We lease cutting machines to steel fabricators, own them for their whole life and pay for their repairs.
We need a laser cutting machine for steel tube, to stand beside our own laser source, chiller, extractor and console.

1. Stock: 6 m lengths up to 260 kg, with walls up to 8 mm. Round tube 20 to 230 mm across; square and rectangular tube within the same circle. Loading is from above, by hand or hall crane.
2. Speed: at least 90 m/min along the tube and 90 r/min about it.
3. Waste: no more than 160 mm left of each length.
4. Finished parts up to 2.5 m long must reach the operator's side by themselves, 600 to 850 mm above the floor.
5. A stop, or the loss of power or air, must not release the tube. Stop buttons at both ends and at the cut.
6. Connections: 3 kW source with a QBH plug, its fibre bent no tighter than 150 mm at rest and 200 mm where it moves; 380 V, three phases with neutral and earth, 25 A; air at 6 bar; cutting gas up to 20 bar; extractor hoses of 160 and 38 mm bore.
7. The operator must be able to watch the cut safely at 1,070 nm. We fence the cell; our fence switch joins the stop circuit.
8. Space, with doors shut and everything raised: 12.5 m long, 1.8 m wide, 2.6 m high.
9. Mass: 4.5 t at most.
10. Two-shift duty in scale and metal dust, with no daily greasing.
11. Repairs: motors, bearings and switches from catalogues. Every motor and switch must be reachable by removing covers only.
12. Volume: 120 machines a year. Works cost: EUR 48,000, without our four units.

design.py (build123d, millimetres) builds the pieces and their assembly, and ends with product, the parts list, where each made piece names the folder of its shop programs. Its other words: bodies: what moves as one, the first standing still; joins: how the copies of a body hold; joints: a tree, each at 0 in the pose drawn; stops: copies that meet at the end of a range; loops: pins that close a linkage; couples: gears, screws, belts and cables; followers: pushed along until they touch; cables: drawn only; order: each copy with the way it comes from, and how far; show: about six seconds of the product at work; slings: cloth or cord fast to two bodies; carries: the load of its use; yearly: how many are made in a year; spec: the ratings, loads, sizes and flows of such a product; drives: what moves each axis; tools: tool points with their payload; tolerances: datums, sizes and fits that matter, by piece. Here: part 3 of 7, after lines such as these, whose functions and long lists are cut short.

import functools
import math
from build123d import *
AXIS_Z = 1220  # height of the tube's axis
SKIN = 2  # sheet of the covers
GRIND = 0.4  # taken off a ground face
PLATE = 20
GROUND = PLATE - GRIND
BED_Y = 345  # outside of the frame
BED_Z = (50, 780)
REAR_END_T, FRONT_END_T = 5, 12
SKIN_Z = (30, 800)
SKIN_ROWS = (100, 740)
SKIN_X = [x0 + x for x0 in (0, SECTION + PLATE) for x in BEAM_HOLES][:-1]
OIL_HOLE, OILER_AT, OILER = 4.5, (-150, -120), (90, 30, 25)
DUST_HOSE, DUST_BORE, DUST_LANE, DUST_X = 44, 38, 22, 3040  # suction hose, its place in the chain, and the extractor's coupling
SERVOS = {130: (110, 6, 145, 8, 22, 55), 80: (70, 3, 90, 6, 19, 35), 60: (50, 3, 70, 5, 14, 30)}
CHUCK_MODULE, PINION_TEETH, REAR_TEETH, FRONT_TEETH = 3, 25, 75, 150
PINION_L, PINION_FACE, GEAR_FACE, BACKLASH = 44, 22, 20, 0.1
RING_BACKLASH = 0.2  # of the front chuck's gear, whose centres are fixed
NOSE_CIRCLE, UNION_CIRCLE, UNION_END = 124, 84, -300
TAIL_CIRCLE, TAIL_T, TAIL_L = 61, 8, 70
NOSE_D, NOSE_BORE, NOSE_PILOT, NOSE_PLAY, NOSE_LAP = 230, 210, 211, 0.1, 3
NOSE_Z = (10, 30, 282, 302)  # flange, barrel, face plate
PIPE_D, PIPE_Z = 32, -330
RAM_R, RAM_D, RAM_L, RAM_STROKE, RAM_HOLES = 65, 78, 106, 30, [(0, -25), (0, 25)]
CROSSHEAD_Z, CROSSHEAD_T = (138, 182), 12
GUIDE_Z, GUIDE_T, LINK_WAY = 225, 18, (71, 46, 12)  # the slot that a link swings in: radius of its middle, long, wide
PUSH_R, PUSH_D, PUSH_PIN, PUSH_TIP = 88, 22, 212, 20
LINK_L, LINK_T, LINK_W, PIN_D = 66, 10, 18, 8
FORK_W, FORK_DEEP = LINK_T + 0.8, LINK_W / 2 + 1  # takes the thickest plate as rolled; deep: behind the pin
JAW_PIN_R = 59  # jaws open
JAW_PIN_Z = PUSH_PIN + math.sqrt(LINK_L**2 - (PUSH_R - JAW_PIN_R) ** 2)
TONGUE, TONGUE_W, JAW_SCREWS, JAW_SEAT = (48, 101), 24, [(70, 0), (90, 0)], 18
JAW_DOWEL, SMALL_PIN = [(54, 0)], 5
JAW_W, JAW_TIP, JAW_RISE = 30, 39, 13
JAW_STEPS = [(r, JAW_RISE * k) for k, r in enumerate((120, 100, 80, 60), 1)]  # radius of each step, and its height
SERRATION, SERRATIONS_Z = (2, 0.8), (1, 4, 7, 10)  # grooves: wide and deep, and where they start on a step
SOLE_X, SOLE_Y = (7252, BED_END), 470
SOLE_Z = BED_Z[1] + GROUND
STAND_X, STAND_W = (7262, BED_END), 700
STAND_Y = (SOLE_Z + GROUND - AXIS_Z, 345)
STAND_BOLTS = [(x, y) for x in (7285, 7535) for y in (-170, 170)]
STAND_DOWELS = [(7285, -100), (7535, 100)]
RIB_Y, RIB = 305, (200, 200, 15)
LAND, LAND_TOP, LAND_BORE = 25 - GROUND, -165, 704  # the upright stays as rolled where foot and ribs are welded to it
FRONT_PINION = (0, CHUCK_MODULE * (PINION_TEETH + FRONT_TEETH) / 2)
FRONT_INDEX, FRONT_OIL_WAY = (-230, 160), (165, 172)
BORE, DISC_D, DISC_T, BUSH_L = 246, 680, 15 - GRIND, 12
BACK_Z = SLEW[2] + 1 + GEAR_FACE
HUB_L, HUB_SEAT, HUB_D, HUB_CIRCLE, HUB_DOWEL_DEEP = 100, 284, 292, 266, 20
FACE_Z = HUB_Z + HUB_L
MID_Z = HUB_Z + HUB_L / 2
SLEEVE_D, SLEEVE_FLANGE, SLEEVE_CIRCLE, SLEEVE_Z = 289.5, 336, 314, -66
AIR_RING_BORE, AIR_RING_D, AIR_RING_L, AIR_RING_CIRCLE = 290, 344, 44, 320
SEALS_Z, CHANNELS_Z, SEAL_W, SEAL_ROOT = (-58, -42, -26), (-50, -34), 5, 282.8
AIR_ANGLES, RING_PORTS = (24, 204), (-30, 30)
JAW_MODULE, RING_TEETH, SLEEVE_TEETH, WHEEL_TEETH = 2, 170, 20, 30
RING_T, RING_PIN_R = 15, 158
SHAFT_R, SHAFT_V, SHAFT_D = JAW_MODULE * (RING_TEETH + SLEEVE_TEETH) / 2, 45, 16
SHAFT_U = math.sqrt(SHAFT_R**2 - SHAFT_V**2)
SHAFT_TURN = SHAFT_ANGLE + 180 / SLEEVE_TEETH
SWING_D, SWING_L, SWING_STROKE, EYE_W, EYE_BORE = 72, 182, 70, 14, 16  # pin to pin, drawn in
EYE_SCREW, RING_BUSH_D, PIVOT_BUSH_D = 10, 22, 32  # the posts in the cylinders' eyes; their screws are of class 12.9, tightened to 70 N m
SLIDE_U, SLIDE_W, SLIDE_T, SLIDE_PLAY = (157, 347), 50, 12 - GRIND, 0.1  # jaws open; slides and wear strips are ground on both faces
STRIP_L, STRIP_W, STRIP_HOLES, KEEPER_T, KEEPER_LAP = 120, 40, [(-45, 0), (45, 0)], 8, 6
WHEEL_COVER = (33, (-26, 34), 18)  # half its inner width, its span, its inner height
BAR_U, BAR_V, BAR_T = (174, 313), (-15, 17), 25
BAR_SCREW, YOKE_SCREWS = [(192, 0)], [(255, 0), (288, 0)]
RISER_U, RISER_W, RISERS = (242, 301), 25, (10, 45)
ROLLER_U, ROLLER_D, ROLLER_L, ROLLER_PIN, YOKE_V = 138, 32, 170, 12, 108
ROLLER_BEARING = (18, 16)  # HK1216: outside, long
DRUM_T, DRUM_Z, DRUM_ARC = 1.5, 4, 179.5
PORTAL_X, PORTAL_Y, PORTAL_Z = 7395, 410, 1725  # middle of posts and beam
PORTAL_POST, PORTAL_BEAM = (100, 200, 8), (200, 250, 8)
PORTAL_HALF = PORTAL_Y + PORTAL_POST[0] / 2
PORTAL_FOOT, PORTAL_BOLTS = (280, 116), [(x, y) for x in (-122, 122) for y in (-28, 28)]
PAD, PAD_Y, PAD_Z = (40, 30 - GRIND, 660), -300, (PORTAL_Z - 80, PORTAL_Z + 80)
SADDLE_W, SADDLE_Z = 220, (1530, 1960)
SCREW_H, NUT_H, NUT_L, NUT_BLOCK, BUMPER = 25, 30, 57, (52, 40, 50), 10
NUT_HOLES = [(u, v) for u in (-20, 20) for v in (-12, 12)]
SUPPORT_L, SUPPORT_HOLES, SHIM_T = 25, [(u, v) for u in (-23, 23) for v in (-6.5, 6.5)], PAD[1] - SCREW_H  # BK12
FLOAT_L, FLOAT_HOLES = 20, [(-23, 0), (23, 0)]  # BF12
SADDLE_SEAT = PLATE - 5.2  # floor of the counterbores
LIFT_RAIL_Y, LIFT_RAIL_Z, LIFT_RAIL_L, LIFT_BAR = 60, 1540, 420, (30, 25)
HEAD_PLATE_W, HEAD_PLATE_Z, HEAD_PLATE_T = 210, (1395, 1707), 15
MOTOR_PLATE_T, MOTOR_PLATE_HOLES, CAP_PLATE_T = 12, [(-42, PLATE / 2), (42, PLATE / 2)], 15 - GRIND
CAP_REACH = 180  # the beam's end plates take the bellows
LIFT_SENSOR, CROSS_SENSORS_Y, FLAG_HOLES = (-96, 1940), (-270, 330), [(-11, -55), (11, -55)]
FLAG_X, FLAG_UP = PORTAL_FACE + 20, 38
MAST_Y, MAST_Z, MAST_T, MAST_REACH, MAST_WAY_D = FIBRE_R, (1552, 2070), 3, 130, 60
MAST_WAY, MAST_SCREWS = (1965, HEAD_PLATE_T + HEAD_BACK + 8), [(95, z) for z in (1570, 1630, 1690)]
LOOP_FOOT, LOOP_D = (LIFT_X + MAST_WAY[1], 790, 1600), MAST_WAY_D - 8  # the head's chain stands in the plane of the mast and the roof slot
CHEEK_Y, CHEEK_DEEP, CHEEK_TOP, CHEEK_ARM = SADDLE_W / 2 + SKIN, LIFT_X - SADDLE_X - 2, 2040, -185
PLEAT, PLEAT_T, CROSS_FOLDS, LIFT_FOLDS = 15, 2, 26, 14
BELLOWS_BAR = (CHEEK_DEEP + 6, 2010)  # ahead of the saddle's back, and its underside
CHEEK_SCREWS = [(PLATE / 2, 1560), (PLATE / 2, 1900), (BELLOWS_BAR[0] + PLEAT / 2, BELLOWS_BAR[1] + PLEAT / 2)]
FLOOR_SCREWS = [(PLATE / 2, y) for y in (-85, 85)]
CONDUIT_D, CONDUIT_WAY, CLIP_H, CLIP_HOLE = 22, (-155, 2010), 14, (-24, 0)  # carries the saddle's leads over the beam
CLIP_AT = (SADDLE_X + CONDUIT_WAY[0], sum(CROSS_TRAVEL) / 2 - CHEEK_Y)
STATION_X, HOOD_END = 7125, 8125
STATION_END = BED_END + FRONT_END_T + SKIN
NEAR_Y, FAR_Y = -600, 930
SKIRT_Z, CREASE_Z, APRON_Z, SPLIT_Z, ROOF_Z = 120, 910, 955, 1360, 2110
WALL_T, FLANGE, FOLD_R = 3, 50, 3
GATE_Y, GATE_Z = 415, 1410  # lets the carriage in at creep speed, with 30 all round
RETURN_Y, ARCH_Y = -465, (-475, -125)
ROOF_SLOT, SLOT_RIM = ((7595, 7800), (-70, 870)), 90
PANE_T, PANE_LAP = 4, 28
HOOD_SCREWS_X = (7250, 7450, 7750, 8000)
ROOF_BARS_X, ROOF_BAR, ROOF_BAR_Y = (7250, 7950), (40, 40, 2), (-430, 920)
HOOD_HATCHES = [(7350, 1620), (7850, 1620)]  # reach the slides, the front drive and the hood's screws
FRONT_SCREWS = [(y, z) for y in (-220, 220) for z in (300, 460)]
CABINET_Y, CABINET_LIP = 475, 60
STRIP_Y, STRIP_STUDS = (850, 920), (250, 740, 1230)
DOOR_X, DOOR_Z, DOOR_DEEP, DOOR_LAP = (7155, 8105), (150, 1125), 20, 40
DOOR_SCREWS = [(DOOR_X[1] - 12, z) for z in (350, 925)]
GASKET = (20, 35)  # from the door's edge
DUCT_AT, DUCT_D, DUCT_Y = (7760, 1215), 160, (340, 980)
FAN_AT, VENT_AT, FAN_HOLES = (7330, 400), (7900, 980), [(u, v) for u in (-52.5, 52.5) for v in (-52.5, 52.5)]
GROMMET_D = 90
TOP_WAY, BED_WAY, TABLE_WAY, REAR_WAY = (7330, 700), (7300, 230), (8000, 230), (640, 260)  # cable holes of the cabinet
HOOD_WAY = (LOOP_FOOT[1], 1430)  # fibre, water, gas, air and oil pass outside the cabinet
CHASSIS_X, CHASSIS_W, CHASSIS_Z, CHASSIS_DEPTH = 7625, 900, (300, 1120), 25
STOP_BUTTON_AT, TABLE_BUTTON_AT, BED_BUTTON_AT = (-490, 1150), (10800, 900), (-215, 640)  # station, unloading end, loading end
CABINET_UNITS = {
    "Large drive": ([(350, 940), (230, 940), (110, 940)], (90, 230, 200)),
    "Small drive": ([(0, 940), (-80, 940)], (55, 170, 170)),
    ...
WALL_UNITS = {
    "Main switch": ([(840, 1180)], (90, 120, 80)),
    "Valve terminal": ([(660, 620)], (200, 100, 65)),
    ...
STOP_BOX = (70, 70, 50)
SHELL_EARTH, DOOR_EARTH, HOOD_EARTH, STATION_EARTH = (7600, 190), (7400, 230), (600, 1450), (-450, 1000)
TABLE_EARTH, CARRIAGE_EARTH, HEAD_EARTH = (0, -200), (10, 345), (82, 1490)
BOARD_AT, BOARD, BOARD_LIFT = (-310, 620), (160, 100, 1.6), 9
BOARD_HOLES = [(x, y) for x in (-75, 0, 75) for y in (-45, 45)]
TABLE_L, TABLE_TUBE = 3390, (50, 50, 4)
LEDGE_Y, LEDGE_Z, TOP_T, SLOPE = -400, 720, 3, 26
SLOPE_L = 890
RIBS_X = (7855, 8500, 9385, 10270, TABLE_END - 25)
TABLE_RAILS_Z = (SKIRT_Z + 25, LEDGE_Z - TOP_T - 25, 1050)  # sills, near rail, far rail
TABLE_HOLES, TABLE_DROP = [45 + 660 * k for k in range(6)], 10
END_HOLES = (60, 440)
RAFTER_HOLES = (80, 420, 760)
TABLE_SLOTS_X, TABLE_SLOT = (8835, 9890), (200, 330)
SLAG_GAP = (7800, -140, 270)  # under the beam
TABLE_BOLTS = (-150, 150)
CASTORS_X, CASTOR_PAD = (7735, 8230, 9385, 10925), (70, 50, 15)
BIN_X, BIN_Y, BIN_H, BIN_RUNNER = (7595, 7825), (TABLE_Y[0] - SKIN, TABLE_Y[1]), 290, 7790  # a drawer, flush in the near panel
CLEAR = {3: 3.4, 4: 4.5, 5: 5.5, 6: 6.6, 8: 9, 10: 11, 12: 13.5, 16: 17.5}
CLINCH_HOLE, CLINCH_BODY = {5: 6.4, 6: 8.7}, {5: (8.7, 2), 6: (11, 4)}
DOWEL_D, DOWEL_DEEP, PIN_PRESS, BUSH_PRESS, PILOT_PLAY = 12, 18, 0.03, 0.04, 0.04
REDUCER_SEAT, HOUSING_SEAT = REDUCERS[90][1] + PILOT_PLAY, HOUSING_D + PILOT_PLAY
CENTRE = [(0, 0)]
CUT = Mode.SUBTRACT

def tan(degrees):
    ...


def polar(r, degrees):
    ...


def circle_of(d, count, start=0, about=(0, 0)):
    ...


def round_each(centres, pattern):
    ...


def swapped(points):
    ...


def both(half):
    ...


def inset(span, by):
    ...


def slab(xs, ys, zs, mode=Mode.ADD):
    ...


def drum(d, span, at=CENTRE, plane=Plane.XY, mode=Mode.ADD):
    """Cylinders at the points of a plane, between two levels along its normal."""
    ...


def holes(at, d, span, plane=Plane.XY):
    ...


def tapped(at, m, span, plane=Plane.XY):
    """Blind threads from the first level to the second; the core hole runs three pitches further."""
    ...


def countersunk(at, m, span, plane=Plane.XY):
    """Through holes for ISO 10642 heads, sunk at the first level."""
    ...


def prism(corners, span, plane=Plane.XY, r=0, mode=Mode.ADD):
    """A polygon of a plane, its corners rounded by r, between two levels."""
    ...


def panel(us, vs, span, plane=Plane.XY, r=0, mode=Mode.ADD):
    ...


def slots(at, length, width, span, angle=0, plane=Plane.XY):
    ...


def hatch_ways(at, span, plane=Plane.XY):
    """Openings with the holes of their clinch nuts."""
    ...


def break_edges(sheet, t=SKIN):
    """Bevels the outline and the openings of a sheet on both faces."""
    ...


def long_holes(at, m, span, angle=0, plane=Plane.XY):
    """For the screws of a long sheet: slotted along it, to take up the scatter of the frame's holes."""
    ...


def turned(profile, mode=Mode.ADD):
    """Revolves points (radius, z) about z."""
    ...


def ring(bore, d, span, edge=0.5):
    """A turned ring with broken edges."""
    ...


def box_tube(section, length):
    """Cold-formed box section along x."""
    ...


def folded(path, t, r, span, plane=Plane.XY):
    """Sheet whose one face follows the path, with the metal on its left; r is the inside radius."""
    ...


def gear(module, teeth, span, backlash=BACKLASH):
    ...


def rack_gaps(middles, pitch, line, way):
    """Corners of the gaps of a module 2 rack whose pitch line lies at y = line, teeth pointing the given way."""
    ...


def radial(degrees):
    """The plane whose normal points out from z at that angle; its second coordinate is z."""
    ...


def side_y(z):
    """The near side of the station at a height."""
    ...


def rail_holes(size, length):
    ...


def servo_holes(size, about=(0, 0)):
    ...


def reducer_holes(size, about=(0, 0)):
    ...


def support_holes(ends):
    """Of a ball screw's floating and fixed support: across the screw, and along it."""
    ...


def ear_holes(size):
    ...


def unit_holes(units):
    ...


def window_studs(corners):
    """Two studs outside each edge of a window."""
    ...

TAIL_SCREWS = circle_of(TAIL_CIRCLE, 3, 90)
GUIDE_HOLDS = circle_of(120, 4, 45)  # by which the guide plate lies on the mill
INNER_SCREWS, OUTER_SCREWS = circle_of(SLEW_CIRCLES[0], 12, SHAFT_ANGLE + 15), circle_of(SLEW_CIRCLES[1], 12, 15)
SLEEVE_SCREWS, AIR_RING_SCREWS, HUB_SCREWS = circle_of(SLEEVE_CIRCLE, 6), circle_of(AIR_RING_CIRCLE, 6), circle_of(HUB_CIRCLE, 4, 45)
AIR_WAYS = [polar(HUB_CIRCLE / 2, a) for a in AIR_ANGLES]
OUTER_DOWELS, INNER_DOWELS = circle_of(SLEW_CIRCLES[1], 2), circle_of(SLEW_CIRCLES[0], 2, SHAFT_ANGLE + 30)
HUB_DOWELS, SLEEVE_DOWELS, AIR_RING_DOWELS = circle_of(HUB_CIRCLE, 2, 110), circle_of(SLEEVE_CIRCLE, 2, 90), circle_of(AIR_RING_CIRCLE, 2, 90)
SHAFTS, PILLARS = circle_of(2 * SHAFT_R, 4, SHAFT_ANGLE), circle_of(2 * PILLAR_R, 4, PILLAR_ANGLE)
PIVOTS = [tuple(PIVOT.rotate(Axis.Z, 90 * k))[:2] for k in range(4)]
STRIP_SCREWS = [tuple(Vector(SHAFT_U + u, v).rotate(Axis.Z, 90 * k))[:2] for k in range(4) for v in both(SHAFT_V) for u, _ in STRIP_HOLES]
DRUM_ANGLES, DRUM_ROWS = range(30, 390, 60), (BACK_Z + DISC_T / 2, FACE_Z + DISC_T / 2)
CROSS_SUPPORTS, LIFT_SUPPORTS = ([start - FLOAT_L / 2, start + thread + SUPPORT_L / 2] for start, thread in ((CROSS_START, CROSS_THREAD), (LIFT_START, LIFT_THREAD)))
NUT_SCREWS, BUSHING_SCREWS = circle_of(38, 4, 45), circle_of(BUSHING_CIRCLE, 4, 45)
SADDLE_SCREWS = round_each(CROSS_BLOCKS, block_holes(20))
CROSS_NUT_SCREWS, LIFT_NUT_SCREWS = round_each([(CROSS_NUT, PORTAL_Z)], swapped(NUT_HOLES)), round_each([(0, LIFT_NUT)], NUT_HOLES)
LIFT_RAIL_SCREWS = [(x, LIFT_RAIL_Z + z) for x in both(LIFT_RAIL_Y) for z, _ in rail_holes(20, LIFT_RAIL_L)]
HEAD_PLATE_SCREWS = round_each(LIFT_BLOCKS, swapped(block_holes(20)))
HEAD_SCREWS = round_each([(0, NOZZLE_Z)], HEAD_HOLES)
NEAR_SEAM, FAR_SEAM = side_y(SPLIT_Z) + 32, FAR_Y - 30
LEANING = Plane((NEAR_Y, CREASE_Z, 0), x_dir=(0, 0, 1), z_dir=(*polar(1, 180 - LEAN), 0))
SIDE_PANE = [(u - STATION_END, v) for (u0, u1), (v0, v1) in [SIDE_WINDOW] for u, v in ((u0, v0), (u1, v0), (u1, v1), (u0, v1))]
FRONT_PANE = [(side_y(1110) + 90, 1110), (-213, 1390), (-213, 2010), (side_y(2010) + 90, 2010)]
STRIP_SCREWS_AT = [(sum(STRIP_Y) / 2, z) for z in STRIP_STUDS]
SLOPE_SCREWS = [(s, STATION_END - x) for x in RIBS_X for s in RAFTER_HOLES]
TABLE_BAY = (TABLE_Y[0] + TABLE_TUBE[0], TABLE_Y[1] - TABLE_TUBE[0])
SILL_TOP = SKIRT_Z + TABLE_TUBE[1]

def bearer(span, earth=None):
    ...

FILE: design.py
def make_dust_spigot():
    """Stands still on the union's body and takes the hose; the pipe turns in it, and the suction draws air inward through the gap."""
    face, i, o = UNION_END, PIPE_D / 2 + 0.5, DUST_BORE / 2
    with BuildPart() as part:
        turned([(i, face - TAIL_L), (o - 1, face - TAIL_L), (o, face - TAIL_L + 3), (o, face - TAIL_T), (35, face - TAIL_T), (35, face), (27, face), (27, face - 1), (i, face - 1)])
        holes(TAIL_SCREWS, CLEAR[4], (face - TAIL_T, face))
    return part.part


def make_crosshead():
    with BuildPart() as part:
        with BuildSketch():
            SlotOverall(2 * PUSH_R + 28, 36)
            Circle(30)
        extrude(amount=CROSSHEAD_T)
        holes(CENTRE, PIPE_D + 1, (0, CROSSHEAD_T))
        countersunk([(x, 0) for x in both(PUSH_R)], 8, (0, CROSSHEAD_T))
        countersunk([(x, 0) for x in both(RAM_R)], 10, (CROSSHEAD_T, 0))
    return part.part


def make_ram_spacer():
    with BuildPart() as part:
        ring(10.5, 20, CROSSHEAD_Z)
    return part.part


def make_guide_plate():
    """Its greased bores carry the push rods at their forks, where the links thrust sideways."""
    r = NOSE_BORE / 2 - 0.05
    with BuildPart() as part:
        drum(2 * r, (0, GUIDE_T))
        holes(CENTRE, PIPE_D + 1, (0, GUIDE_T))
        holes(circle_of(2 * PUSH_R, 4), PUSH_D, (0, GUIDE_T))
        holes(GUIDE_HOLDS, CLEAR[6], (0, GUIDE_T))
        for k in range(4):
            slots([polar(LINK_WAY[0], 90 * k)], *LINK_WAY[1:], (0, GUIDE_T), 90 * k)
            tapped([(0, GUIDE_T / 2)], 6, (r, r - 12), radial(45 + 90 * k))
    return part.part


def push_rod(start):
    r, tip = (PUSH_D - 0.05) / 2, PUSH_PIN + PUSH_TIP
    with BuildPart() as part:
        turned([(0, start), (r - 0.5, start), (r, start + 0.5), (r, tip - 0.5), (r - 0.5, tip), (0, tip)])
        slab(both(PUSH_D), both(FORK_W / 2), (PUSH_PIN - FORK_DEEP, tip), CUT)
        holes([(0, PUSH_PIN)], PIN_D - PIN_PRESS, both(PUSH_D), Plane.XZ)
        tapped(CENTRE, 8, (start, start + 16))
    return part.part


def make_long_push_rod():
    return push_rod(CROSSHEAD_Z[0] + CROSSHEAD_T)


def make_short_push_rod():
    return push_rod(CROSSHEAD_Z[1] + CROSSHEAD_T)


def make_jaw_link():
    with BuildPart() as part:
        with BuildSketch():
            with Locations((LINK_L / 2, 0)):
                SlotCenterToCenter(LINK_L, LINK_W)
        extrude(amount=LINK_T / 2, both=True)
        holes([(0, 0), (LINK_L, 0)], PIN_D + 0.03, both(LINK_T))
    return part.part


def make_jaw_base():
    """A tongue in the jaw plate's slot, a shoe behind the plate and a fork for the link."""
    back, top = NOSE_Z[2], NOSE_Z[3] + 0.1
    with BuildPart() as part:
        panel(TONGUE, both(18), (back - 8, back), r=3)
        panel(TONGUE, both(TONGUE_W / 2 - 0.04), (back, top), r=6)
        panel((JAW_PIN_R - 11, JAW_PIN_R + 11), both(18), (JAW_PIN_Z - 11, back - 8), r=3)
        slab(TONGUE, both(FORK_W / 2), (JAW_PIN_Z - 11, JAW_PIN_Z + FORK_DEEP), CUT)
        holes([(JAW_PIN_R, JAW_PIN_Z)], PIN_D - PIN_PRESS, both(20), Plane.XZ)
        tapped(JAW_SCREWS, 6, (top, top - 14))
        holes(JAW_DOWEL, SMALL_PIN - PIN_PRESS, (back - 8, top))
    return part.part


def make_stepped_jaw():
    """Its tip grips 18 to 78 from outside, the steps 61 to 240 from inside; each pair of jaws works either way by itself.
    A tube goes on the largest step that enters it, where the link gives 2460 N or more: 2770 N in a tube of 230 x 8.
    At a friction of 0.25 the four jaws hold as much along the tube; braking 260 kg at 8 m/s2 would take 2080 N, so it is braked at 5, which takes 1300."""
    half, nose, (wide, deep), top = JAW_W / 2, 3, SERRATION, JAW_STEPS[-1][1]
    with BuildPart() as part:
        for r, high in JAW_STEPS:
            floor = high - JAW_RISE
            prism([(JAW_TIP, -nose), (JAW_TIP + half - nose, -half), (r - 4, -half), (r, -4), (r, 4), (r - 4, half), (JAW_TIP + half - nose, half), (JAW_TIP, nose)], (floor, high))
            for z in SERRATIONS_Z:
                for face in (JAW_TIP, r):
                    slab((face - deep, face + deep), both(half), (floor + z, floor + z + wide), CUT)
        holes(JAW_SCREWS, CLEAR[6], (0, top))
        holes(JAW_SCREWS, 11, (JAW_SEAT, top))
        holes(JAW_DOWEL, SMALL_PIN + 0.1, (0, top))
    return part.part


# ---------------------------------------------------------------- Front chuck


def make_front_foot():
    with BuildPart() as part:
        panel((0, STAND_X[1] - STAND_X[0]), both(STAND_W / 2), (0, GROUND), r=8)
        for points, d in ((STAND_BOLTS, CLEAR[16]), (STAND_DOWELS, DOWEL_D)):
            holes([(x - STAND_X[0], y) for x, y in points], d, (0, PLATE))
    return part.part


def make_front_upright():
    w, (low, top) = STAND_W / 2 - 5, STAND_Y
    with BuildPart() as part:
        prism([(-w, low), (w, low), (w, 165), (165, top), (-165, top), (-w, 165)], (-GROUND, 0))
        panel(both(w), (low, LAND_TOP), (0, LAND))
        holes(CENTRE, LAND_BORE, (0, LAND))
        for points, d in (
            (CENTRE, AIR_RING_BORE + 6),
            (OUTER_DOWELS + AIR_RING_DOWELS, PIN_D),
            ([FRONT_OIL_WAY], OIL_HOLE),
            (OUTER_SCREWS, CLEAR[8]),
            (AIR_RING_SCREWS, 8),
            ([FRONT_PINION], REDUCER_SEAT),
            (reducer_holes(90, FRONT_PINION), CLEAR[6]),
            ([FRONT_INDEX], 12),
        ):
            holes(points, d, (-PLATE, 0))
    return part.part


def make_stand_rib():
    length, high, t = RIB
    with BuildPart() as part:
        prism([(0, 0), (length, 0), (length, 25), (25, high), (0, high)], both(t / 2))
    return part.part


def make_ring_gear():
    with BuildPart() as part:
        gear(CHUCK_MODULE, FRONT_TEETH, (0, GEAR_FACE), RING_BACKLASH)
        holes(CENTRE, SLEEVE_FLANGE + 4, (0, GEAR_FACE))
        holes(INNER_SCREWS, CLEAR[8], (0, GEAR_FACE))
        holes(INNER_DOWELS, PIN_D, (0, GEAR_FACE))
    return part.part


def chuck_disc():
    drum(DISC_D, (0, DISC_T))
    for points, d in ((CENTRE, BORE), (SHAFTS, SHAFT_D + 4), (PILLARS, CLEAR[10]), (HUB_DOWELS, PIN_D)):
        holes(points, d, (0, DISC_T))
    for angle in DRUM_ANGLES:
        tapped([(0, DISC_T / 2)], 5, (DISC_D / 2, DISC_D / 2 - 11), radial(angle))


def make_back_disc():
    with BuildPart() as part:
        chuck_disc()
        for points, d in ((INNER_SCREWS, CLEAR[8]), (INNER_DOWELS + SLEEVE_DOWELS, PIN_D), (SLEEVE_SCREWS, 8), (PIVOTS, EYE_SCREW), (AIR_WAYS, 6.5), ([FRONT_INDEX], 16)):
            holes(points, d, (0, DISC_T))
        countersunk(HUB_SCREWS, 6, (0, DISC_T))
    return part.part


def make_face_disc():
    with BuildPart() as part:
        chuck_disc()
        holes(HUB_SCREWS, CLEAR[6], (0, DISC_T))
        holes(STRIP_SCREWS, 8, (0, DISC_T))
    return part.part


def make_air_sleeve():
    """Turns in the air ring: three seal grooves part two channels, each drilled through to the front face."""
    i, r, f = BORE / 2, SLEEVE_D / 2, SLEEVE_FLANGE / 2
    with BuildPart() as part:
        turned([(i, SLEEVE_Z), (r - 1, SLEEVE_Z), (r, SLEEVE_Z + 2), (r, BACK_Z - 12), (f, BACK_Z - 12), (f, BACK_Z), (i, BACK_Z)])
        for levels, root in ((SEALS_Z, SEAL_ROOT), (CHANNELS_Z, SLEEVE_D - 4)):
            for z in levels:
                turned([(root / 2, z - SEAL_W / 2), (f, z - SEAL_W / 2), (f, z + SEAL_W / 2), (root / 2, z + SEAL_W / 2)], CUT)
        holes(SLEEVE_SCREWS, CLEAR[8], (BACK_Z - 12, BACK_Z))
        holes(SLEEVE_DOWELS, PIN_D, (BACK_Z - 12, BACK_Z))
        for way, angle, z in zip(AIR_WAYS, AIR_ANGLES, CHANNELS_Z):
            holes([way], 8.5, (z - 4, BACK_Z))
            holes([(0, z)], 3.5, (HUB_CIRCLE / 2, r), radial(angle))
    return part.part


def make_air_ring():
    span = (-GROUND - AIR_RING_L, -GROUND)
    with BuildPart() as part:
        ring(AIR_RING_BORE, AIR_RING_D, span, 1)
        holes(AIR_RING_DOWELS, PIN_D, span)
        holes(AIR_RING_SCREWS, CLEAR[8], span)
        for angle, z in zip(RING_PORTS, CHANNELS_Z):
            holes([(0, z)], 4.5, (SLEEVE_D / 2 - 2, AIR_RING_D), radial(angle))
            tapped([(0, z)], 10, (AIR_RING_D / 2, AIR_RING_D / 2 - 10), radial(angle))
    return part.part


def make_chuck_hub():
    """Carries a gear ring at each end, and leads the air to two ports."""
    i, s, o = BORE / 2, HUB_SEAT / 2, HUB_D / 2
    half = [(o, HUB_L / 2 - RING_T), (s, HUB_L / 2 - RING_T), (s, HUB_L / 2 - 0.5), (s - 0.5, HUB_L / 2), (i, HUB_L / 2)]
    with BuildPart() as part:
        turned([*half, *((r, -z) for r, z in half[::-1])])
        for way in (-1, 1):
            tapped(HUB_SCREWS, 6, (way * HUB_L / 2, way * (HUB_L / 2 - 17)))
            holes(HUB_DOWELS, PIN_D, (way * HUB_L / 2, way * (HUB_L / 2 - HUB_DOWEL_DEEP)))
        holes(AIR_WAYS, 6.5, (-HUB_L / 2, 5))
        for angle in AIR_ANGLES:
            tapped(CENTRE, 10, (o, o - 9), radial(angle))
    return part.part


def make_gear_ring():
    with BuildPart() as part:
        gear(JAW_MODULE, RING_TEETH, (0, RING_T - GRIND))
        holes(CENTRE, HUB_SEAT + 0.1, (0, RING_T))
        holes(circle_of(2 * RING_PIN_R, 2), EYE_SCREW, (0, RING_T))
    return part.part


def make_pinion_sleeve():
    half = (HUB_L - GRIND) / 2
    with BuildPart() as part:
        gear(JAW_MODULE, SLEEVE_TEETH, (-half, RING_T - half))
        drum(26, (RING_T - half, half))
        holes(CENTRE, SHAFT_D, both(half))
        holes(CENTRE, SMALL_PIN - PIN_PRESS, both(13), Plane.YZ)
    return part.part


def make_wheel_shaft():
    """With its pinion sleeve, the compound gear between a gear ring and a jaw's rack; z = 0 at the cross pin."""
    wheel = FACE_Z + DISC_T + SLIDE_T + KEEPER_T + 0.5 - MID_Z
    with BuildPart() as part:
        gear(JAW_MODULE, WHEEL_TEETH, (wheel, wheel + RING_T))
        drum(SHAFT_D - 0.03, (BACK_Z + 1 - MID_Z, wheel))
        holes(CENTRE, SMALL_PIN, both(SHAFT_D), Plane.YZ)
    return part.part


def eye_bush(d, shoulder):
    i, r, top = EYE_SCREW / 2 + 0.25, EYE_BORE / 2 - 0.03, shoulder + EYE_W + GRIND
    with BuildPart() as part:
        turned([(i, 0), (d / 2, 0), (d / 2, shoulder), (r, shoulder), (r, top - 0.5), (r - 0.5, top), (i, top)])
    return part.part


def make_ring_bush():
    return eye_bush(RING_BUSH_D, (HUB_L - EYE_W) / 2 - RING_T)


def make_pivot_bush():
    return eye_bush(PIVOT_BUSH_D, (HUB_L - EYE_W - GRIND) / 2)


def make_chuck_pillar():
    with BuildPart() as part:
        drum(24, (0, HUB_L))
        tapped(CENTRE, 10, (0, 18))
        tapped(CENTRE, 10, (HUB_L, HUB_L - 18))
    return part.part


def make_chuck_drum():
    """One half of the guard round the jaws' gearing and the ring gear."""
    r, top = DISC_D / 2, FACE_Z + DISC_T
    with BuildPart() as part:
        with BuildSketch(Plane.XZ.rotated((0, 0, 90 - DRUM_ARC / 2))):
            Polygon((r, DRUM_Z), (r + DRUM_T, DRUM_Z), (r + DRUM_T, top), (r, top), align=None)
        revolve(axis=Axis.Z, revolution_arc=DRUM_ARC)
        for angle in DRUM_ANGLES[:3]:
            holes([(0, z) for z in DRUM_ROWS], CLEAR[5], (r - 5, r + 5), radial(angle))
    return part.part


def make_jaw_slide():
    with BuildPart() as part:
        slab(SLIDE_U, both(SLIDE_W / 2), (0, SLIDE_T - SLIDE_PLAY))
        holes(BAR_SCREW + YOKE_SCREWS, 8, (0, SLIDE_T))
    return part.part


def make_wear_strip():
    with BuildPart() as part:
        slab(both(STRIP_L / 2), (0.05 - STRIP_W / 2, 0.05 + STRIP_W / 2), (0, SLIDE_T))
        holes(STRIP_HOLES, CLEAR[8], (0, SLIDE_T))
        holes(CENTRE, SHAFT_D + 1, (0, SLIDE_T))
    return part.part


def make_keeper_plate():
    with BuildPart() as part:
        panel(both(STRIP_L / 2), (-STRIP_W / 2 - KEEPER_LAP, STRIP_W / 2), (0, KEEPER_T), r=4)
        holes(STRIP_HOLES, CLEAR[8], (0, KEEPER_T))
        holes(CENTRE, SHAFT_D + 1, (0, KEEPER_T))
    return part.part


def make_wheel_cover():
    """Keeps spatter off a jaw's wheel."""
    (half, span, high), foot = WHEEL_COVER, STRIP_L / 2
    with BuildPart() as part:
        folded([(-foot, 0), (-half, 0), (-half, high), (half, high), (half, 0), (foot, 0)], DRUM_T, DRUM_T, (-span[1], -span[0]), Plane.XZ)
        holes(STRIP_HOLES, CLEAR[8], (0, DRUM_T))
    return part.part


def jaw_rack_gap():
    """Where the wheel's nearest tooth enters the rack."""
    step = 360 / WHEEL_TEETH
    return SHAFT_U + JAW_MODULE * WHEEL_TEETH / 2 * math.radians((SHAFT_TURN + 90 + step / 2) % step - step / 2)


def make_jaw_rack():
    pitch = JAW_MODULE * math.pi
    gaps = rack_gaps([jaw_rack_gap() + pitch * k for k in range(-4, 23)], pitch, BAR_V[1] - JAW_MODULE, 1)
    with BuildPart() as part:
        prism([*gaps, (gaps[-1][0], BAR_V[0]), (gaps[0][0], BAR_V[0])], (0, BAR_T))
        slab(BAR_U, both(BAR_T), (0, BAR_T), Mode.INTERSECT)
        holes(YOKE_SCREWS, CLEAR[8], (0, BAR_T))
        countersunk(BAR_SCREW, 8, (BAR_T, 0))
    return part.part


def riser(high):
    with BuildPart() as part:
        slab(RISER_U, both(RISER_W / 2), (0, high))
        holes(YOKE_SCREWS, CLEAR[8], (0, high))
    return part.part


def make_low_riser():
    return riser(RISERS[0])


def make_high_riser():
    return riser(RISERS[1])

def make_roller_yoke():
    gap, tip, throat = ROLLER_L / 2 + 0.5, ROLLER_U - 12, ROLLER_U + 20
    half = [(throat, gap), (tip, gap), (tip, YOKE_V), (178, YOKE_V), (268, 16), (RISER_U[1], 16)]
    with BuildPart() as part:
        prism([*half, *((u, -v) for u, v in half[::-1])], (0, PLATE), r=3)
        for side in (-1, 1):
            prism([(178, side * 12), (242, side * 12), (178, side * 78)], (0, PLATE), r=8, mode=CUT)
        holes(YOKE_SCREWS, CLEAR[8], (0, PLATE))
        holes([(ROLLER_U, PLATE / 2)], ROLLER_PIN - PIN_PRESS, both(YOKE_V), Plane.XZ)
    return part.part


def make_jaw_roller():
    r, end, (d, deep) = ROLLER_D / 2, ROLLER_L / 2, ROLLER_BEARING
    half = [(r, end - 1), (r - 1, end), (d / 2, end), (d / 2, end - deep), (6.5, end - deep - 2.5)]
    with BuildPart() as part:
        turned([*half, *((q, -z) for q, z in half[::-1])])
    return part.part


def make_roller_pin():
    with BuildPart() as part:
        drum(ROLLER_PIN, both(YOKE_V))
    return part.part


# ---------------------------------------------------------------- Portal and head slides


def make_portal_foot():
    with BuildPart() as part:
        panel(both(PORTAL_FOOT[0] / 2), both(PORTAL_FOOT[1] / 2), (0, PLATE), r=8)
        holes(PORTAL_BOLTS, CLEAR[12], (0, PLATE))
        holes(CENTRE, 30, (0, PLATE))  # vent
    return part.part


def make_portal_post():
    with BuildPart() as part:
        box_tube(PORTAL_POST, PORTAL_Z - PORTAL_BEAM[1] / 2 - SOLE_Z - PLATE)
        holes([(AXIS_Z - SOLE_Z - PLATE + u, 0) for u, _ in FLAG_HOLES], 5, (-PORTAL_POST[1], 0))  # either post takes the jaw switch
    return part.part


def make_portal_beam():
    """Runs along x from the near end; the slides are on its -y side."""
    with BuildPart() as part:
        box_tube(PORTAL_BEAM, 2 * PORTAL_HALF)
        holes([(PORTAL_HALF + y, z) for z, y in support_holes(CROSS_SUPPORTS)], 6, (0, PORTAL_BEAM[0]), Plane.XZ)
        holes([(PORTAL_HALF + y + u, PORTAL_X - FLAG_X - v) for y in CROSS_SENSORS_Y for u, v in FLAG_HOLES], 5, (0, PORTAL_BEAM[1]))
        holes([(PORTAL_HALF + CLIP_AT[1], PORTAL_X - CLIP_AT[0] - CLIP_HOLE[0])], 5, (0, PORTAL_BEAM[1]))
    return part.part


def beam_end(t):
    panel((-PORTAL_BEAM[0] / 2, CAP_REACH), both(PORTAL_BEAM[1] / 2), (0, t), r=2 * PORTAL_BEAM[2])


def make_beam_cap():
    with BuildPart() as part:
        beam_end(REAR_END_T)
    return part.part


def make_cross_motor_plate():
    """Its face and the servo's seat are milled on the welded portal, true to the pads of rails and supports."""
    motor = (PORTAL_BEAM[0] / 2 + PAD[1], 0)
    with BuildPart() as part:
        beam_end(CAP_PLATE_T)
        holes([motor], SERVOS[80][0], (0, CAP_PLATE_T))
        holes(servo_holes(80, motor), 6, (0, CAP_PLATE_T))
    return part.part


def make_rail_pad():
    w, high, length = PAD
    with BuildPart() as part:
        slab((0, length), both(w / 2), (0, high))
        tapped(rail_holes(20, length), 5, (high, high - 13))
    return part.part


def make_support_shim():
    with BuildPart() as part:
        panel(both(33), both(16), (0, SHIM_T), r=2)
        slots(FLOAT_HOLES, 20, 7, (0, SHIM_T), 90)
    return part.part


def make_sensor_bracket():
    with BuildPart() as part:
        folded([(FLAG_UP + 16, 0), (0, 0), (0, -70)], 4, 4, both(22), Plane.YZ)
        holes(FLAG_HOLES, CLEAR[5], (-4, 0), Plane.XZ)
        holes([(0, FLAG_UP)], 12, (-4, 0))
    return part.part


def make_nut_bracket():
    w, length, high = NUT_BLOCK
    with BuildPart() as part:
        slab(both(w / 2), (NUT_H - high, NUT_H), both(length / 2))
        holes(CENTRE, 28, both(length))
        tapped(NUT_SCREWS, 5, (length / 2, length / 2 - 13))
        tapped(swapped(NUT_HOLES), 5, (NUT_H, NUT_H - 13), Plane.ZX)
    return part.part


def make_saddle():
    with BuildPart() as part:
        panel(both(SADDLE_W / 2), SADDLE_Z, (0, PLATE), r=8)
        holes(SADDLE_SCREWS + CROSS_NUT_SCREWS, CLEAR[5], (0, PLATE))
        holes(SADDLE_SCREWS + CROSS_NUT_SCREWS, 9.5, (SADDLE_SEAT, PLATE))
        for points, m in ((LIFT_RAIL_SCREWS, 5), (support_holes(LIFT_SUPPORTS), 6), ([LIFT_SENSOR], 12)):
            holes(points, m, (0, PLATE))
        tapped(swapped(MOTOR_PLATE_HOLES), 6, (SADDLE_Z[1], SADDLE_Z[1] - 16), Plane.ZX)
        tapped(FLOOR_SCREWS, 5, (SADDLE_Z[0], SADDLE_Z[0] + 12), Plane.ZX)
        for side in (-1, 1):
            tapped(swapped(CHEEK_SCREWS[:2]), 5, (side * SADDLE_W / 2, side * (SADDLE_W / 2 - 12)), Plane.YZ)
    return part.part


def make_lift_cheek():
    """Closes a side of the lift; its arm leads the conduit over the beam. x = 0 is the saddle's back."""
    (low, top), ahead = SADDLE_Z, BELLOWS_BAR[0] + PLEAT + 2
    with BuildPart() as part:
        prism([(0, low), (CHEEK_DEEP, low), (CHEEK_DEEP, top + 5), (ahead, top + 5), (ahead, CHEEK_TOP), (CHEEK_ARM, CHEEK_TOP), (CHEEK_ARM, top + 20), (0, top - 20)], (0, SKIN), r=3)
        holes(CHEEK_SCREWS, CLEAR[5], (0, SKIN))
        holes([CONDUIT_WAY], CONDUIT_D + 8, (0, SKIN))
    return part.part


def make_lift_floor():
    """Shields the lift's rails and screw from below; the head plate covers their front at every cutting height."""
    with BuildPart() as part:
        panel((0, CHEEK_DEEP), both(CHEEK_Y), (-SKIN, 0), r=3)
        holes(FLOOR_SCREWS, CLEAR[5], (-SKIN, 0))
    return part.part


def make_bellows_bar():
    with BuildPart() as part:
        slab((0, PLEAT), both(SADDLE_W / 2), (0, PLEAT))
        for side in (-1, 1):
            tapped([(PLEAT / 2, PLEAT / 2)], 5, (side * SADDLE_W / 2, side * (SADDLE_W / 2 - 12)), Plane.XZ)
    return part.part


def make_rail_bar():
    with BuildPart() as part:
        slab((0, LIFT_RAIL_L), both(LIFT_BAR[0] / 2), (0, LIFT_BAR[1]))
        holes(rail_holes(20, LIFT_RAIL_L), CLEAR[5], (0, LIFT_BAR[1]))
    return part.part


def make_lift_motor_plate():
    motor = (0, PLATE + SCREW_H)
    with BuildPart() as part:
        panel(both(52), (0, 78), (0, MOTOR_PLATE_T), r=5)
        holes([motor], SERVOS[60][0], (0, MOTOR_PLATE_T))
        holes(servo_holes(60, motor), 5, (0, MOTOR_PLATE_T))
        holes(MOTOR_PLATE_HOLES, CLEAR[6], (0, MOTOR_PLATE_T))
    return part.part


def make_head_plate():
    w, (low, top) = HEAD_PLATE_W / 2, HEAD_PLATE_Z
    with BuildPart() as part:
        prism([(-75, low), (75, low), (w, low + 140), (w, top), (-w, top), (-w, low + 140)], (0, HEAD_PLATE_T), r=6)
        holes(HEAD_PLATE_SCREWS + LIFT_NUT_SCREWS, CLEAR[5], (0, HEAD_PLATE_T))
        holes([*HEAD_SCREWS, HEAD_EARTH], 6, (0, HEAD_PLATE_T))
        holes(MAST_SCREWS, 5, (0, HEAD_PLATE_T))
    return part.part


def make_fibre_mast():
    t, base, (low, top) = MAST_T, HEAD_PLATE_T, MAST_Z
    web = (base + 14, base + MAST_REACH)
    with BuildPart() as part:
        for start, end in ((84, HEAD_PLATE_Z[1]), (MAST_Y - 35, top - 15)):  # the flange runs on as a stiffening lip
            folded([(start, base), (MAST_Y, base), (MAST_Y, web[1])], t, t, (-end, -low), Plane.XZ)
        folded([(MAST_Y + 60, top), (MAST_Y - t, top), (MAST_Y - t, top - 15)], t, t, web)
        holes(MAST_SCREWS, CLEAR[5], (base, base + t))
        holes([MAST_WAY], MAST_WAY_D, (MAST_Y - t, MAST_Y), Plane.YZ)
        break_edges(part, t)
    return part.part


def make_loop_stand():
    """Holds the fixed end of the head's chain over the cabinet; z = 0 is the underside of its shelf."""
    floor = SPLIT_Z - LOOP_FOOT[2]
    with BuildPart() as part:
        folded([(-50, 0), (55, 0), (55, floor), (105, floor)], MAST_T, MAST_T, both(50), Plane.XZ)
        holes(CENTRE, MAST_WAY_D, (0, MAST_T))
    return part.part


# ---------------------------------------------------------------- Station


def make_station_side():
    top = side_y(SPLIT_Z)
    with BuildPart() as part:
        folded([(top + FLANGE, SPLIT_Z), (top, SPLIT_Z), (NEAR_Y, CREASE_Z), (NEAR_Y, SKIRT_Z)], SKIN, FOLD_R, (WALL_T, STATION_END - SKIN - STATION_X))
        holes([(x - STATION_X, NEAR_SEAM) for x in HOOD_SCREWS_X[:2]], CLINCH_HOLE[6], (SPLIT_Z - SKIN, SPLIT_Z), Plane.ZX)
        break_edges(part)
    return part.part


def rear_wall(side, outside):
    """A rear wall beside the gate, with a flange that is screwed to the bed."""
    bed, neck, span = side * (BED_Y + SKIN), side * (GATE_Y - 20), (SKIN_ROWS[0] - 20, BED_Z[1] + 10)
    gate = [(side * GATE_Y, SPLIT_Z), (side * GATE_Y, span[1]), (neck, span[1]), (neck, span[0]), (side * (GATE_Y + 20), span[0]), (side * (GATE_Y + 40), SKIRT_Z)]
    prism(gate + outside, (0, WALL_T))
    folded([(neck, WALL_T), (bed, WALL_T), (bed, -40)][::side], WALL_T, FOLD_R, (-span[1], -span[0]), Plane.XZ)
    holes([(z, SKIN_X[-1] - STATION_X) for z in SKIN_ROWS], CLEAR[6], (bed, bed + side * WALL_T), Plane.YZ)


def make_station_rear():
    with BuildPart() as part:
        rear_wall(-1, [(NEAR_Y, SKIRT_Z), (NEAR_Y, CREASE_Z), (side_y(SPLIT_Z), SPLIT_Z)])
        holes(round_each([STOP_BUTTON_AT], ear_holes(STOP_BOX)), CLINCH_HOLE[5], (0, WALL_T))
        holes([STATION_EARTH], 6, (0, WALL_T))
        holes([STOP_BUTTON_AT], 16, (0, WALL_T))
        break_edges(part, WALL_T)
    return part.part


def make_station_front():
    """The return beside the table, which runs on across the bed's end as a spark shield."""
    low = [(NEAR_Y, SKIRT_Z), (SOLE_Y, SKIRT_Z), (SOLE_Y, SKIN_Z[1]), (RETURN_Y, SKIN_Z[1])]
    with BuildPart() as part:
        prism([*low, (RETURN_Y, SPLIT_Z), (side_y(SPLIT_Z), SPLIT_Z), (NEAR_Y, CREASE_Z)], (0, SKIN))
        holes(FRONT_SCREWS, CLEAR[6], (0, SKIN))
        holes([(y, TABLE_RAILS_Z[0]) for y in TABLE_BOLTS], CLEAR[12], (0, SKIN))
        break_edges(part)
    return part.part


def hood_shell(span, low):
    """Near side, roof and far side in one, from z = 0 at the start of the span."""
    path = [(FAR_Y - FLANGE, SPLIT_Z), (FAR_Y, SPLIT_Z), (FAR_Y, ROOF_Z), (side_y(ROOF_Z), ROOF_Z), (side_y(low), low), (side_y(low) + FLANGE, low)]
    folded(path, SKIN, FOLD_R, (0, span[1] - span[0]))
    seams = (NEAR_SEAM, FAR_SEAM) if low == SPLIT_Z else (FAR_SEAM,)
    holes([(x - span[0], y) for x in HOOD_SCREWS_X if span[0] < x < span[1] for y in seams], CLEAR[6], (SPLIT_Z, SPLIT_Z + SKIN), Plane.ZX)
    hatch_ways([(x - span[0], z) for x, z in HOOD_HATCHES if span[0] < x < span[1]], (-FAR_Y, SKIN - FAR_Y), Plane.ZY)


def make_hood_rear_shell():
    with BuildPart() as part:
        hood_shell((STATION_X + SKIN, STATION_END), SPLIT_Z)
        break_edges(part)
    return part.part


def make_hood_front_shell():
    with BuildPart() as part:
        hood_shell((STATION_END, HOOD_END - SKIN), APRON_Z)
        panel([x - STATION_END for x in ROOF_SLOT[0]], ROOF_SLOT[1], (ROOF_Z - SKIN, ROOF_Z), Plane.ZX, 5, CUT)
        prism(SIDE_PANE, (-SKIN, 0), LEANING, 5, CUT)
        holes(window_studs(SIDE_PANE), 5, (-SKIN, 0), LEANING)
        break_edges(part)
    return part.part


def hood_wall(lower_edge):
    with BuildSketch() as outline:
        Polygon(*lower_edge, (FAR_Y, SPLIT_Z), (FAR_Y, ROOF_Z), (side_y(ROOF_Z), ROOF_Z), align=None)
        fillet(outline.vertices().group_by(Axis.Y)[-1], FOLD_R + SKIN)
    extrude(outline.sketch, SKIN)


def make_hood_rear_wall():
    with BuildPart() as part:
        hood_wall([(side_y(SPLIT_Z), SPLIT_Z), (-GATE_Y, SPLIT_Z), (-GATE_Y, GATE_Z), (GATE_Y, GATE_Z), (GATE_Y, SPLIT_Z)])
        holes([HOOD_EARTH], 6, (0, SKIN))
        holes([HOOD_WAY], GROMMET_D, (0, SKIN))
        break_edges(part)
    return part.part


def make_hood_front_wall():
    with BuildPart() as part:
        hood_wall([(side_y(APRON_Z), APRON_Z), (ARCH_Y[0], APRON_Z), (ARCH_Y[1], SPLIT_Z)])
        prism(FRONT_PANE, (0, SKIN), r=3, mode=CUT)
        holes(window_studs(FRONT_PANE), 5, (0, SKIN))
        break_edges(part)
    return part.part


def make_roof_bar():
    with BuildPart() as part:
        box_tube(ROOF_BAR, ROOF_BAR_Y[1] - ROOF_BAR_Y[0])
    return part.part


def make_slot_rim():
    """The wall at the far end of the roof slot."""
    with BuildPart() as part:
        panel(ROOF_SLOT[0], (ROOF_Z - SLOT_RIM, ROOF_Z - SKIN), (0, SKIN), r=2)
    return part.part


def pane(corners, t, framed=False):
    with BuildPart() as part:
        with BuildSketch():
            Polygon(*corners, align=None)
            offset(amount=PANE_LAP)
        extrude(amount=t)
        holes(window_studs(corners), CLEAR[5] + (0 if framed else 1.5), (0, t))
        if framed:
            prism(corners, (0, t), r=3, mode=CUT)
            break_edges(part, t)
    return part.part


def make_side_window_frame():
    return pane(SIDE_PANE, SKIN, True)


def make_front_window_frame():
    return pane(FRONT_PANE, SKIN, True)


def make_cabinet_shell():
    """Floor, inner wall and top, with two lips for the door's frame"""
    path = [(FAR_Y, SPLIT_Z - CABINET_LIP), (FAR_Y, SPLIT_Z), (CABINET_Y, SPLIT_Z), (CABINET_Y, SKIRT_Z), (FAR_Y, SKIRT_Z), (FAR_Y, SKIRT_Z + CABINET_LIP)]
    top, wall = (SPLIT_Z - SKIN, SPLIT_Z), (CABINET_Y, CABINET_Y + SKIN)
    with BuildPart() as part:
        folded(path, SKIN, FOLD_R, (WALL_T, HOOD_END - SKIN - STATION_X))
        holes([(x - STATION_X, FAR_SEAM) for x in HOOD_SCREWS_X], CLINCH_HOLE[6], top, Plane.ZX)
        holes([(TOP_WAY[0] - STATION_X, TOP_WAY[1])], GROMMET_D, top, Plane.ZX)
        for (x, z), d in ((BED_WAY, GROMMET_D), (TABLE_WAY, GROMMET_D), (DUCT_AT, DUCT_D), (SHELL_EARTH, 6)):
            holes([(z, x - STATION_X)], d, wall, Plane.YZ)
    return part.part


def make_cabinet_rear():
    with BuildPart() as part:
        rear_wall(1, [(FAR_Y, SKIRT_Z), (FAR_Y, SPLIT_Z)])
        holes(unit_holes(WALL_UNITS), CLINCH_HOLE[5], (0, WALL_T))
        holes([REAR_WAY], GROMMET_D, (0, WALL_T))
        holes([WALL_UNITS[name][0][0] for name in ("Main switch", "Media panel")], 50, (0, WALL_T))
        break_edges(part, WALL_T)
    return part.part


def make_cabinet_front():
    with BuildPart() as part:
        panel((CABINET_Y, FAR_Y), (SKIRT_Z, SPLIT_Z), (0, SKIN), r=FOLD_R + SKIN)
        holes(STRIP_SCREWS_AT, CLEAR[5], (0, SKIN))
        break_edges(part)
    return part.part


def make_guard_strip():
    with BuildPart() as part:
        panel(STRIP_Y, (SKIRT_Z + 5, SPLIT_Z), (0, WALL_T), r=3)
        holes(STRIP_SCREWS_AT, 5, (0, WALL_T))
        break_edges(part, WALL_T)
    return part.part


def make_door_frame():
    """Welded to the cabinet and round the duct: x is the machine's, y points up"""
    with BuildPart() as part:
        panel((STATION_X + 1, HOOD_END - 1), (SKIRT_Z + 6, SPLIT_Z - 6), (0, SKIN), r=5)
        panel(inset(DOOR_X, DOOR_LAP), inset(DOOR_Z, DOOR_LAP), (0, SKIN), r=5, mode=CUT)
        holes(DOOR_SCREWS, CLINCH_HOLE[6], (0, SKIN))
        holes([DUCT_AT], DUCT_D, (0, SKIN))
        break_edges(part)
    return part.part


def make_cabinet_door():
    """A pan whose rim stops on the frame once the gasket is squeezed; z = 0 is its outside"""

    def rim(a, b):
        return [(a, DOOR_DEEP), (a, 0), (b, 0), (b, DOOR_DEEP)]

    corner = FOLD_R + SKIN + 1
    with BuildPart() as part:
        folded(rim(*DOOR_X), SKIN, FOLD_R, inset((-DOOR_Z[1], -DOOR_Z[0]), corner), Plane.XZ)
        folded(rim(*DOOR_Z), SKIN, FOLD_R, inset(DOOR_X, corner), Plane.YZ)
        holes(DOOR_SCREWS, CLEAR[6], (0, SKIN))
        holes([DOOR_EARTH], 6, (0, SKIN))
        holes(round_each([FAN_AT, VENT_AT], FAN_HOLES), CLEAR[5], (0, SKIN))
        slots(round_each([FAN_AT, VENT_AT], [(0, 12 * k) for k in range(-3, 4)]), 84, 7, (0, SKIN))
        break_edges(part)
    return part.part


def make_door_gasket():
    """As it sits, squeezed from 25."""
    with BuildPart() as part:
        for edge, mode in zip(GASKET, (Mode.ADD, CUT)):
            panel(inset(DOOR_X, edge), inset(DOOR_Z, edge), (SKIN, DOOR_DEEP), r=DOOR_LAP + 5 - edge, mode=mode)
    return part.part


def make_chassis_plate():
    low, top = CHASSIS_Z
    with BuildPart() as part:
        folded([(top, -CHASSIS_DEPTH), (top, 0), (low, 0), (low, -CHASSIS_DEPTH)], WALL_T, FOLD_R, both(CHASSIS_W / 2), Plane.YZ)
        holes(unit_holes(CABINET_UNITS), CLINCH_HOLE[5], (-WALL_T, 0))
        holes(round_each([BOARD_AT], BOARD_HOLES), 4.2, (-WALL_T, 0))
    return part.part


def make_fume_duct():
    """Its mouth is cut at 30 degrees."""
    length = DUCT_Y[1] - DUCT_Y[0]
    with BuildPart() as part:
        drum(DUCT_D, (-DUCT_D, length))
        holes(CENTRE, DUCT_D - 2 * SKIN, (-DUCT_D, length))
        split(bisect_by=Plane.XY.rotated((0, -30, 0)))
    return part.part


def make_io_board():
    w, h, t = BOARD
    with BuildPart() as part:
        slab(both(w / 2), both(h / 2), (0, t))
        holes(BOARD_HOLES, 3.2, (0, t))
    return part.part


# ---------------------------------------------------------------- Unloading table


def table_tube(length, side=(), top=(), under=()):
    """Box section along x, with tapped holes in its -y side, its top or its underside."""
    with BuildPart() as part:
        box_tube(TABLE_TUBE, length)
        for points, span, plane in ((side, (0, 30), Plane.XZ), (top, (0, 30), Plane.XY), (under, (-30, 0), Plane.XY)):
            if points:
                holes(points, 4, span, plane)
    return part.part


def make_table_rail():
    return table_tube(TABLE_L, side=[(x, -TABLE_DROP) for x in TABLE_HOLES])


def make_knee_rail():
    return table_tube(TABLE_L)


def make_near_post():
    return table_tube(TABLE_RAILS_Z[1] - TABLE_RAILS_Z[0] - TABLE_TUBE[1], under=[(x, 0) for x in END_HOLES])


def make_far_post():
    return table_tube(TABLE_RAILS_Z[2] - TABLE_RAILS_Z[0] - TABLE_TUBE[1], under=[(x, 0) for x in END_HOLES])


def make_table_cross():
    return table_tube(TABLE_BAY[1] - TABLE_BAY[0])


def make_ledge_tie():
    return table_tube(LEDGE_Y - TABLE_TUBE[0] - TABLE_BAY[0])


def make_mid_rail():
    return table_tube(RIBS_X[2] - RIBS_X[1] - TABLE_TUBE[0])


def make_table_tie():
    with BuildPart() as part:
        box_tube(TABLE_TUBE, TABLE_BAY[1] - TABLE_BAY[0])
        for d, span in ((CLEAR[12], (-30, 0)), (22, (0, 30))):  # the heads pass one wall and bear on the other
            holes([(y - TABLE_BAY[0], 0) for y in TABLE_BOLTS], d, span, Plane.XZ)
    return part.part


def rafter_ends():
    """Where the plumb cuts cross the rafter's axis, measured up the slope."""
    start = -(TOP_T + TABLE_TUBE[1] / 2) * tan(SLOPE)
    return start, start + (TABLE_BAY[1] - LEDGE_Y) / math.cos(math.radians(SLOPE))


def make_rafter():
    (a, b), lean = rafter_ends(), 30 * tan(SLOPE)
    with BuildPart() as part:
        box_tube(TABLE_TUBE, b - a + 60)
        prism([(30 - lean, -30), (30 + b - a - lean, -30), (30 + b - a + lean, 30), (30 + lean, 30)], both(30), Plane.XZ, mode=Mode.INTERSECT)
        holes([(30 + s - a, 0) for s in RAFTER_HOLES], 4, (0, 30))
    return part.part


def make_table_bearer():
    return bearer(TABLE_BAY, TABLE_EARTH)


def make_castor_pad():
    w, length, t = CASTOR_PAD
    with BuildPart() as part:
        slab(both(w / 2), both(length / 2), (-t, 0))
        holes(CENTRE, 12, (-t, 0))
    return part.part


def make_ledge():
    """In two lengths, as the brake is 2500 long"""
    with BuildPart() as part:
        folded([(LEDGE_Y - 0.5, LEDGE_Z), (NEAR_Y, LEDGE_Z), (NEAR_Y, LEDGE_Z - 23)], TOP_T, FOLD_R, (0, TABLE_L / 2))
        break_edges(part, TOP_T)
    return part.part


def make_slope_sheet():
    """x runs up the slope from the ledge, y back along the machine."""

    def up(y):
        return (y - LEDGE_Y) / math.cos(math.radians(SLOPE))

    with BuildPart() as part:
        panel((0, SLOPE_L), (-TABLE_L, 0), (-TOP_T, 0))
        for x in TABLE_SLOTS_X:
            panel([up(y) for y in both(TABLE_SLOT[1] / 2)], [STATION_END - x + v for v in both(TABLE_SLOT[0] / 2)], (-TOP_T, 0), r=5, mode=CUT)
        panel([up(y) for y in SLAG_GAP[1:]], (STATION_END - SLAG_GAP[0], 30), (-TOP_T, 0), r=20, mode=CUT)
        break_edges(part, TOP_T)
        countersunk(SLOPE_SCREWS, 4, (0, -TOP_T))
    return part.part


def panel_holes(row):
    long_holes([(x, z - TABLE_DROP) for x in TABLE_HOLES for z in (TABLE_RAILS_Z[0], row)], 4, (0, SKIN))


def make_near_panel():
    with BuildPart() as part:
        panel((0, TABLE_L), (SKIRT_Z, LEDGE_Z - 23.5), (0, SKIN))
        panel(inset([x - STATION_END for x in BIN_X], -1.5), inset((SILL_TOP, SILL_TOP + BIN_H), -1.5), (0, SKIN), r=1, mode=CUT)
        break_edges(part)
        panel_holes(TABLE_RAILS_Z[1])
    return part.part
